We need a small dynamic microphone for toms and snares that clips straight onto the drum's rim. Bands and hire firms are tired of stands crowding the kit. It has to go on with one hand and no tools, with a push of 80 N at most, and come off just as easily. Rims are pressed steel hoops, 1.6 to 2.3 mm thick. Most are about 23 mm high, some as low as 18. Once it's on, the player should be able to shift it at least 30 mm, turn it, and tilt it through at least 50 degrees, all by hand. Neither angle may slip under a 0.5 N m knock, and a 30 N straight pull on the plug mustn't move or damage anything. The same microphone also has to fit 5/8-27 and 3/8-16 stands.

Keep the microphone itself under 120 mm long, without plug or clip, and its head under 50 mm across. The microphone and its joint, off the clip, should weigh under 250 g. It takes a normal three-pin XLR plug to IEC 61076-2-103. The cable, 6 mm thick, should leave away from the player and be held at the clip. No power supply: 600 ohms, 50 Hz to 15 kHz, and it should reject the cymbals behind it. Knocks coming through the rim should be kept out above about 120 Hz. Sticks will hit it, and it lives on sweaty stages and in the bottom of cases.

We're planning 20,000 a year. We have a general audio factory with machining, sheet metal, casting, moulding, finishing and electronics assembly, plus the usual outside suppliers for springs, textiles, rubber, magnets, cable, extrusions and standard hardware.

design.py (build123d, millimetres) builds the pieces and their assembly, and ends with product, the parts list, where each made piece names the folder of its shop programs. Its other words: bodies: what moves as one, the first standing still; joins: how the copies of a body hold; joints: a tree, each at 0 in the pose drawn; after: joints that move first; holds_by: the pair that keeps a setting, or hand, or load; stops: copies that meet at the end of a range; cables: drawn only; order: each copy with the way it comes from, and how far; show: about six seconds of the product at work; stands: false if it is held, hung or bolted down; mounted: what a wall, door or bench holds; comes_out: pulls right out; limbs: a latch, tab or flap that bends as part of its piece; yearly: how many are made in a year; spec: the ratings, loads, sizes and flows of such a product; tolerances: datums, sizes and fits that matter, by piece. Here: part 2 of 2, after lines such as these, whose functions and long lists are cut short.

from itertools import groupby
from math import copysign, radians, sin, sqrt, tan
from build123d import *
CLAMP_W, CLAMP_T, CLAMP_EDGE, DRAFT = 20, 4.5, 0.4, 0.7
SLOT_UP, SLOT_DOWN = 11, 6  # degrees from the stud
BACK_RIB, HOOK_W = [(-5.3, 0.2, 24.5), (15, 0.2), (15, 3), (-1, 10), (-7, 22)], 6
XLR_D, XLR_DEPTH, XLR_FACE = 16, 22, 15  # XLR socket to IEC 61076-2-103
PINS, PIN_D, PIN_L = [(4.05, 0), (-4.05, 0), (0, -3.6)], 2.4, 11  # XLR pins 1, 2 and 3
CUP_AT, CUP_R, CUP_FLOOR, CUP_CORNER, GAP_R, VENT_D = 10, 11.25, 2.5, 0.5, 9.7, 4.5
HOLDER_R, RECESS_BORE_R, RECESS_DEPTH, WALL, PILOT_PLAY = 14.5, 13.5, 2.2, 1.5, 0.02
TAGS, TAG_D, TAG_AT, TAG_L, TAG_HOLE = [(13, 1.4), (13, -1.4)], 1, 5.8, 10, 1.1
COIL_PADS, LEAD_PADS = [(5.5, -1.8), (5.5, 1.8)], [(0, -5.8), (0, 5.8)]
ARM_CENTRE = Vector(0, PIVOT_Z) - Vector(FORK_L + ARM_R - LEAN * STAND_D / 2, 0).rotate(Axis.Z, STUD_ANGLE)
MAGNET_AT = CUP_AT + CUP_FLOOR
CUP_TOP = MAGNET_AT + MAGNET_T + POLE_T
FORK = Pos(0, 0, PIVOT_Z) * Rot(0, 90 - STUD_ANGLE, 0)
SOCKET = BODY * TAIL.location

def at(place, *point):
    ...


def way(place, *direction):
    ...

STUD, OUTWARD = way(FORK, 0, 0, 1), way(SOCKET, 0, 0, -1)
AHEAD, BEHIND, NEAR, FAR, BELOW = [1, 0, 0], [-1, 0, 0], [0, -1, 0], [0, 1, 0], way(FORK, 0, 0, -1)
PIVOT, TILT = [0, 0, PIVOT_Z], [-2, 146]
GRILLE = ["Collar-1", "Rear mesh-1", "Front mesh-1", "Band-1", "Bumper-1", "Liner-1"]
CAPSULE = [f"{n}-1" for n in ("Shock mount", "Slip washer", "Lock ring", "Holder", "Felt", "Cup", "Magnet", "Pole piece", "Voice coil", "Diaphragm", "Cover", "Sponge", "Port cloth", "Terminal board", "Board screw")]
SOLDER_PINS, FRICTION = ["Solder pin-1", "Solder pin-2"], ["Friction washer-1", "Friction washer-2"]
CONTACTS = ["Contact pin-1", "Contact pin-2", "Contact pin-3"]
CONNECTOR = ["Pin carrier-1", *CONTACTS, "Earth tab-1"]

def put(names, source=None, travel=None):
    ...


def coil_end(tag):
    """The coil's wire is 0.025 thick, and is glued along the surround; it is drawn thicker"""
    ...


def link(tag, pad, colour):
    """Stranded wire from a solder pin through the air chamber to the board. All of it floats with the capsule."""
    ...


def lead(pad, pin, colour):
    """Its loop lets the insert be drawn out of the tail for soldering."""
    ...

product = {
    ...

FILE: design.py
    "bodies": {
        "clamp": ["Clamp-1"],
        "slider": ["Washer-1"],
        "fork": ["Fork-1", "Adapter-1", "Stud bush-1", "Pivot bolt-1", "Disc spring-1"],
        "thumb screw": ["Thumb screw-1"],
        "knob": ["Pivot knob-1"],
        "microphone": ["Body-1", *FRICTION, *GRILLE, *CAPSULE, *SOLDER_PINS, *CONNECTOR, "Lock screw-1"],
    },

    "joins": [
        ["Rear mesh-1", "Collar-1", "solder"], ["Rear mesh-1", "Band-1", "solder"], ["Front mesh-1", "Band-1", "solder"],
        ["Magnet-1", "Cup-1", "glue"], ["Pole piece-1", "Magnet-1", "glue"], ["Cup-1", "Holder-1", "glue"],
        ["Diaphragm-1", "Holder-1", "glue"], ["Cover-1", "Holder-1", "glue"], ["Sponge-1", "Cover-1", "glue"], ["Port cloth-1", "Holder-1", "glue"],
        *[[pin, "Holder-1", "glue"] for pin in SOLDER_PINS], *[[pin, "Pin carrier-1", "press"] for pin in CONTACTS],
    ],
    "joints": [
        {"name": "slide", "type": "hinge", "on": "clamp", "moves": "slider", "at": [ARM_CENTRE.X, 0, ARM_CENTRE.Y], "axis": NEAR, "range": [-SLOT_DOWN, SLOT_UP], "after": {"thumb screw": 90}, "holds_by": ["Washer-1", "Clamp-1"]},
        {"name": "swivel", "type": "hinge", "on": "slider", "moves": "fork", "at": PIVOT, "axis": STUD, "after": {"thumb screw": 90}, "holds_by": ["Fork-1", "Clamp-1"]},
        {"name": "thumb screw", "type": "screw", "on": "fork", "moves": "thumb screw", "at": PIVOT, "axis": BELOW, "pitch": 1, "range": [0, 4320], "comes_out": True},
        {"name": "knob", "type": "screw", "on": "fork", "moves": "knob", "at": PIVOT, "axis": NEAR, "pitch": 1, "range": [0, 2880], "comes_out": True},
        # The swivel need only be turned for tilts over 63 degrees, where the head would meet the clamp
        {"name": "tilt", "type": "hinge", "on": "fork", "moves": "microphone", "at": PIVOT, "axis": FAR, "range": TILT, "after": {"knob": 90, "thumb screw": 90, "swivel": 90}, "holds_by": ["Friction washer-2", "Fork-1"]},
    ],
    "stops": [
        *[{"joint": "slide", "at": end, "between": ["Thumb screw-1", "Clamp-1"]} for end in (-SLOT_DOWN, SLOT_UP)],
        {"joint": "tilt", "at": TILT[0], "between": ["Body-1", "Fork-1"]},
        {"joint": "tilt", "at": TILT[1], "between": ["Rear mesh-1", "Thumb screw-1"]},
    ],
    "limbs": [
        {"name": "jaw", "of": "Clamp-1", "box": [[-12, -CLAMP_W, -1], [35, CLAMP_W, 18]], "at": [-5.5, 0, 18], "axis": FAR, "range": [0, 14]},
        {"name": "cable hook", "of": "Clamp-1", "box": [[-27, -HOOK_W, 22], [-16.5, HOOK_W, 41]], "at": [-16.5, 0, 24.5], "axis": NEAR, "range": [0, 11]},  # passes a 6 mm cable
    ],
    "cables": [
        *[coil_end(tag) for tag in TAGS],
        *[link(*ends) for ends in zip(TAGS, COIL_PADS, ("red", "blue"))],
        *[lead(*ends) for ends in zip(LEAD_PADS, PINS[1:], ("red", "blue"))],
    ],
    "order": [
        {"group": "magnet unit", "steps": [put("Cup-1"), put("Magnet-1", AHEAD, 10), put("Pole piece-1", AHEAD, 10)]},
        # The lock ring rides on the capsule's neck, and is screwed down once the mount is on its ledge
        {"group": "capsule", "steps": [
            put("Holder-1"), put(SOLDER_PINS, BEHIND, 12), put("Felt-1", AHEAD, 15), put("@magnet unit", AHEAD, 15), put(["Diaphragm-1", "Voice coil-1"], AHEAD, 10), put("Cover-1", AHEAD, 15),
            put("Sponge-1", AHEAD, 10), put("Port cloth-1", BEHIND, 50), put("Lock ring-1", BEHIND, 35), put("Slip washer-1", BEHIND, 35), put("Shock mount-1", BEHIND, 35),
            put("Terminal board-1", BEHIND, 10), put("Board screw-1", BEHIND, 15)]},
        {"group": "grille", "steps": [put("Collar-1"), put("Rear mesh-1", AHEAD, 10), put("Band-1", AHEAD, 10), put("Front mesh-1", AHEAD, 10), put("Liner-1", BEHIND, 45), put("Bumper-1", AHEAD, 25)]},
        {"group": "swivel", "steps": [put("Fork-1"), put("Adapter-1", BELOW, 20), put("Stud bush-1", BELOW, 15)]},
        # The leads come on the capsule and drop out through the tail, where the insert is soldered on
        {"group": "microphone", "steps": [
            put("Body-1"), put("@capsule", AHEAD, 45), put(CONNECTOR, OUTWARD, 30), put("Lock screw-1", FAR, 15), put("@grille", AHEAD, 35),
            put("@swivel", BELOW, 40), put(FRICTION, way(FORK, 1, 0, 0), 25), put("Pivot bolt-1", FAR, 30), put("Disc spring-1", NEAR, 15), put("Pivot knob-1", NEAR, 20)]},
        put("Clamp-1"), put("@microphone", STUD, 30), put("Washer-1", BELOW, 10), put("Thumb screw-1", BELOW, 30),
    ],
    "show": [
        {"move": {"jaw": 14, "cable hook": 11}, "seconds": 0.4},
        {"move": {"jaw": 0, "cable hook": 0}, "seconds": 0.3},
        {"move": {"knob": 180, "thumb screw": 180}, "seconds": 0.8},
        {"move": {"slide": 10, "tilt": 50}, "seconds": 1.6},
        {"move": {"swivel": 35}, "seconds": 0.8},
        {"move": {"swivel": 0, "slide": 0, "tilt": 45}, "seconds": 1.4},
        {"move": {"knob": 0, "thumb screw": 0}, "seconds": 0.8},
    ],
    # These fits keep the coil clear of both sides of the gap
    "tolerances": {
        "Holder": {"datums": [[-GAP_R, 0, CUP_AT], [-CUP_R - PILOT_PLAY, 0, CUP_AT + 1]], "features": [
            {"at": [0, 0, CUP_AT + 1], "d": 2 * (CUP_R + PILOT_PLAY), "size": [-0.03, 0.11]},
            {"at": [0, 0, CUP_TOP], "d": 2 * RECESS_BORE_R, "size": [-0.04, 0.12], "position": 0.13}]},
        "Cup": {"datums": [[GAP_R, 0, CUP_AT], [CUP_R, 0, MAGNET_AT]], "features": [
            {"at": [CUP_R, 0, MAGNET_AT], "size": "h8"},
            {"at": [GAP_R, 0, CUP_TOP - 1], "size": "H8", "position": 0.02},
            {"at": [(GAP_R + CUP_R) / 2, 0, CUP_TOP], "place": 0.05}]},
    },
    "spec": {
        "mates": [["Fork-1", "5/8-27"], ["Adapter-1", "3/8-16"]],
        "loads": [{"joint": "tilt", "newton_metres": 0.5}, {"joint": "swivel", "newton_metres": 0.5}, {"on": "Pin carrier-1", "newtons": 30, "way": OUTWARD, "at": at(SOCKET, 0, 0, XLR_FACE)}],
    },
    "stands": False,
    "mounted": ["Clamp-1"],
}
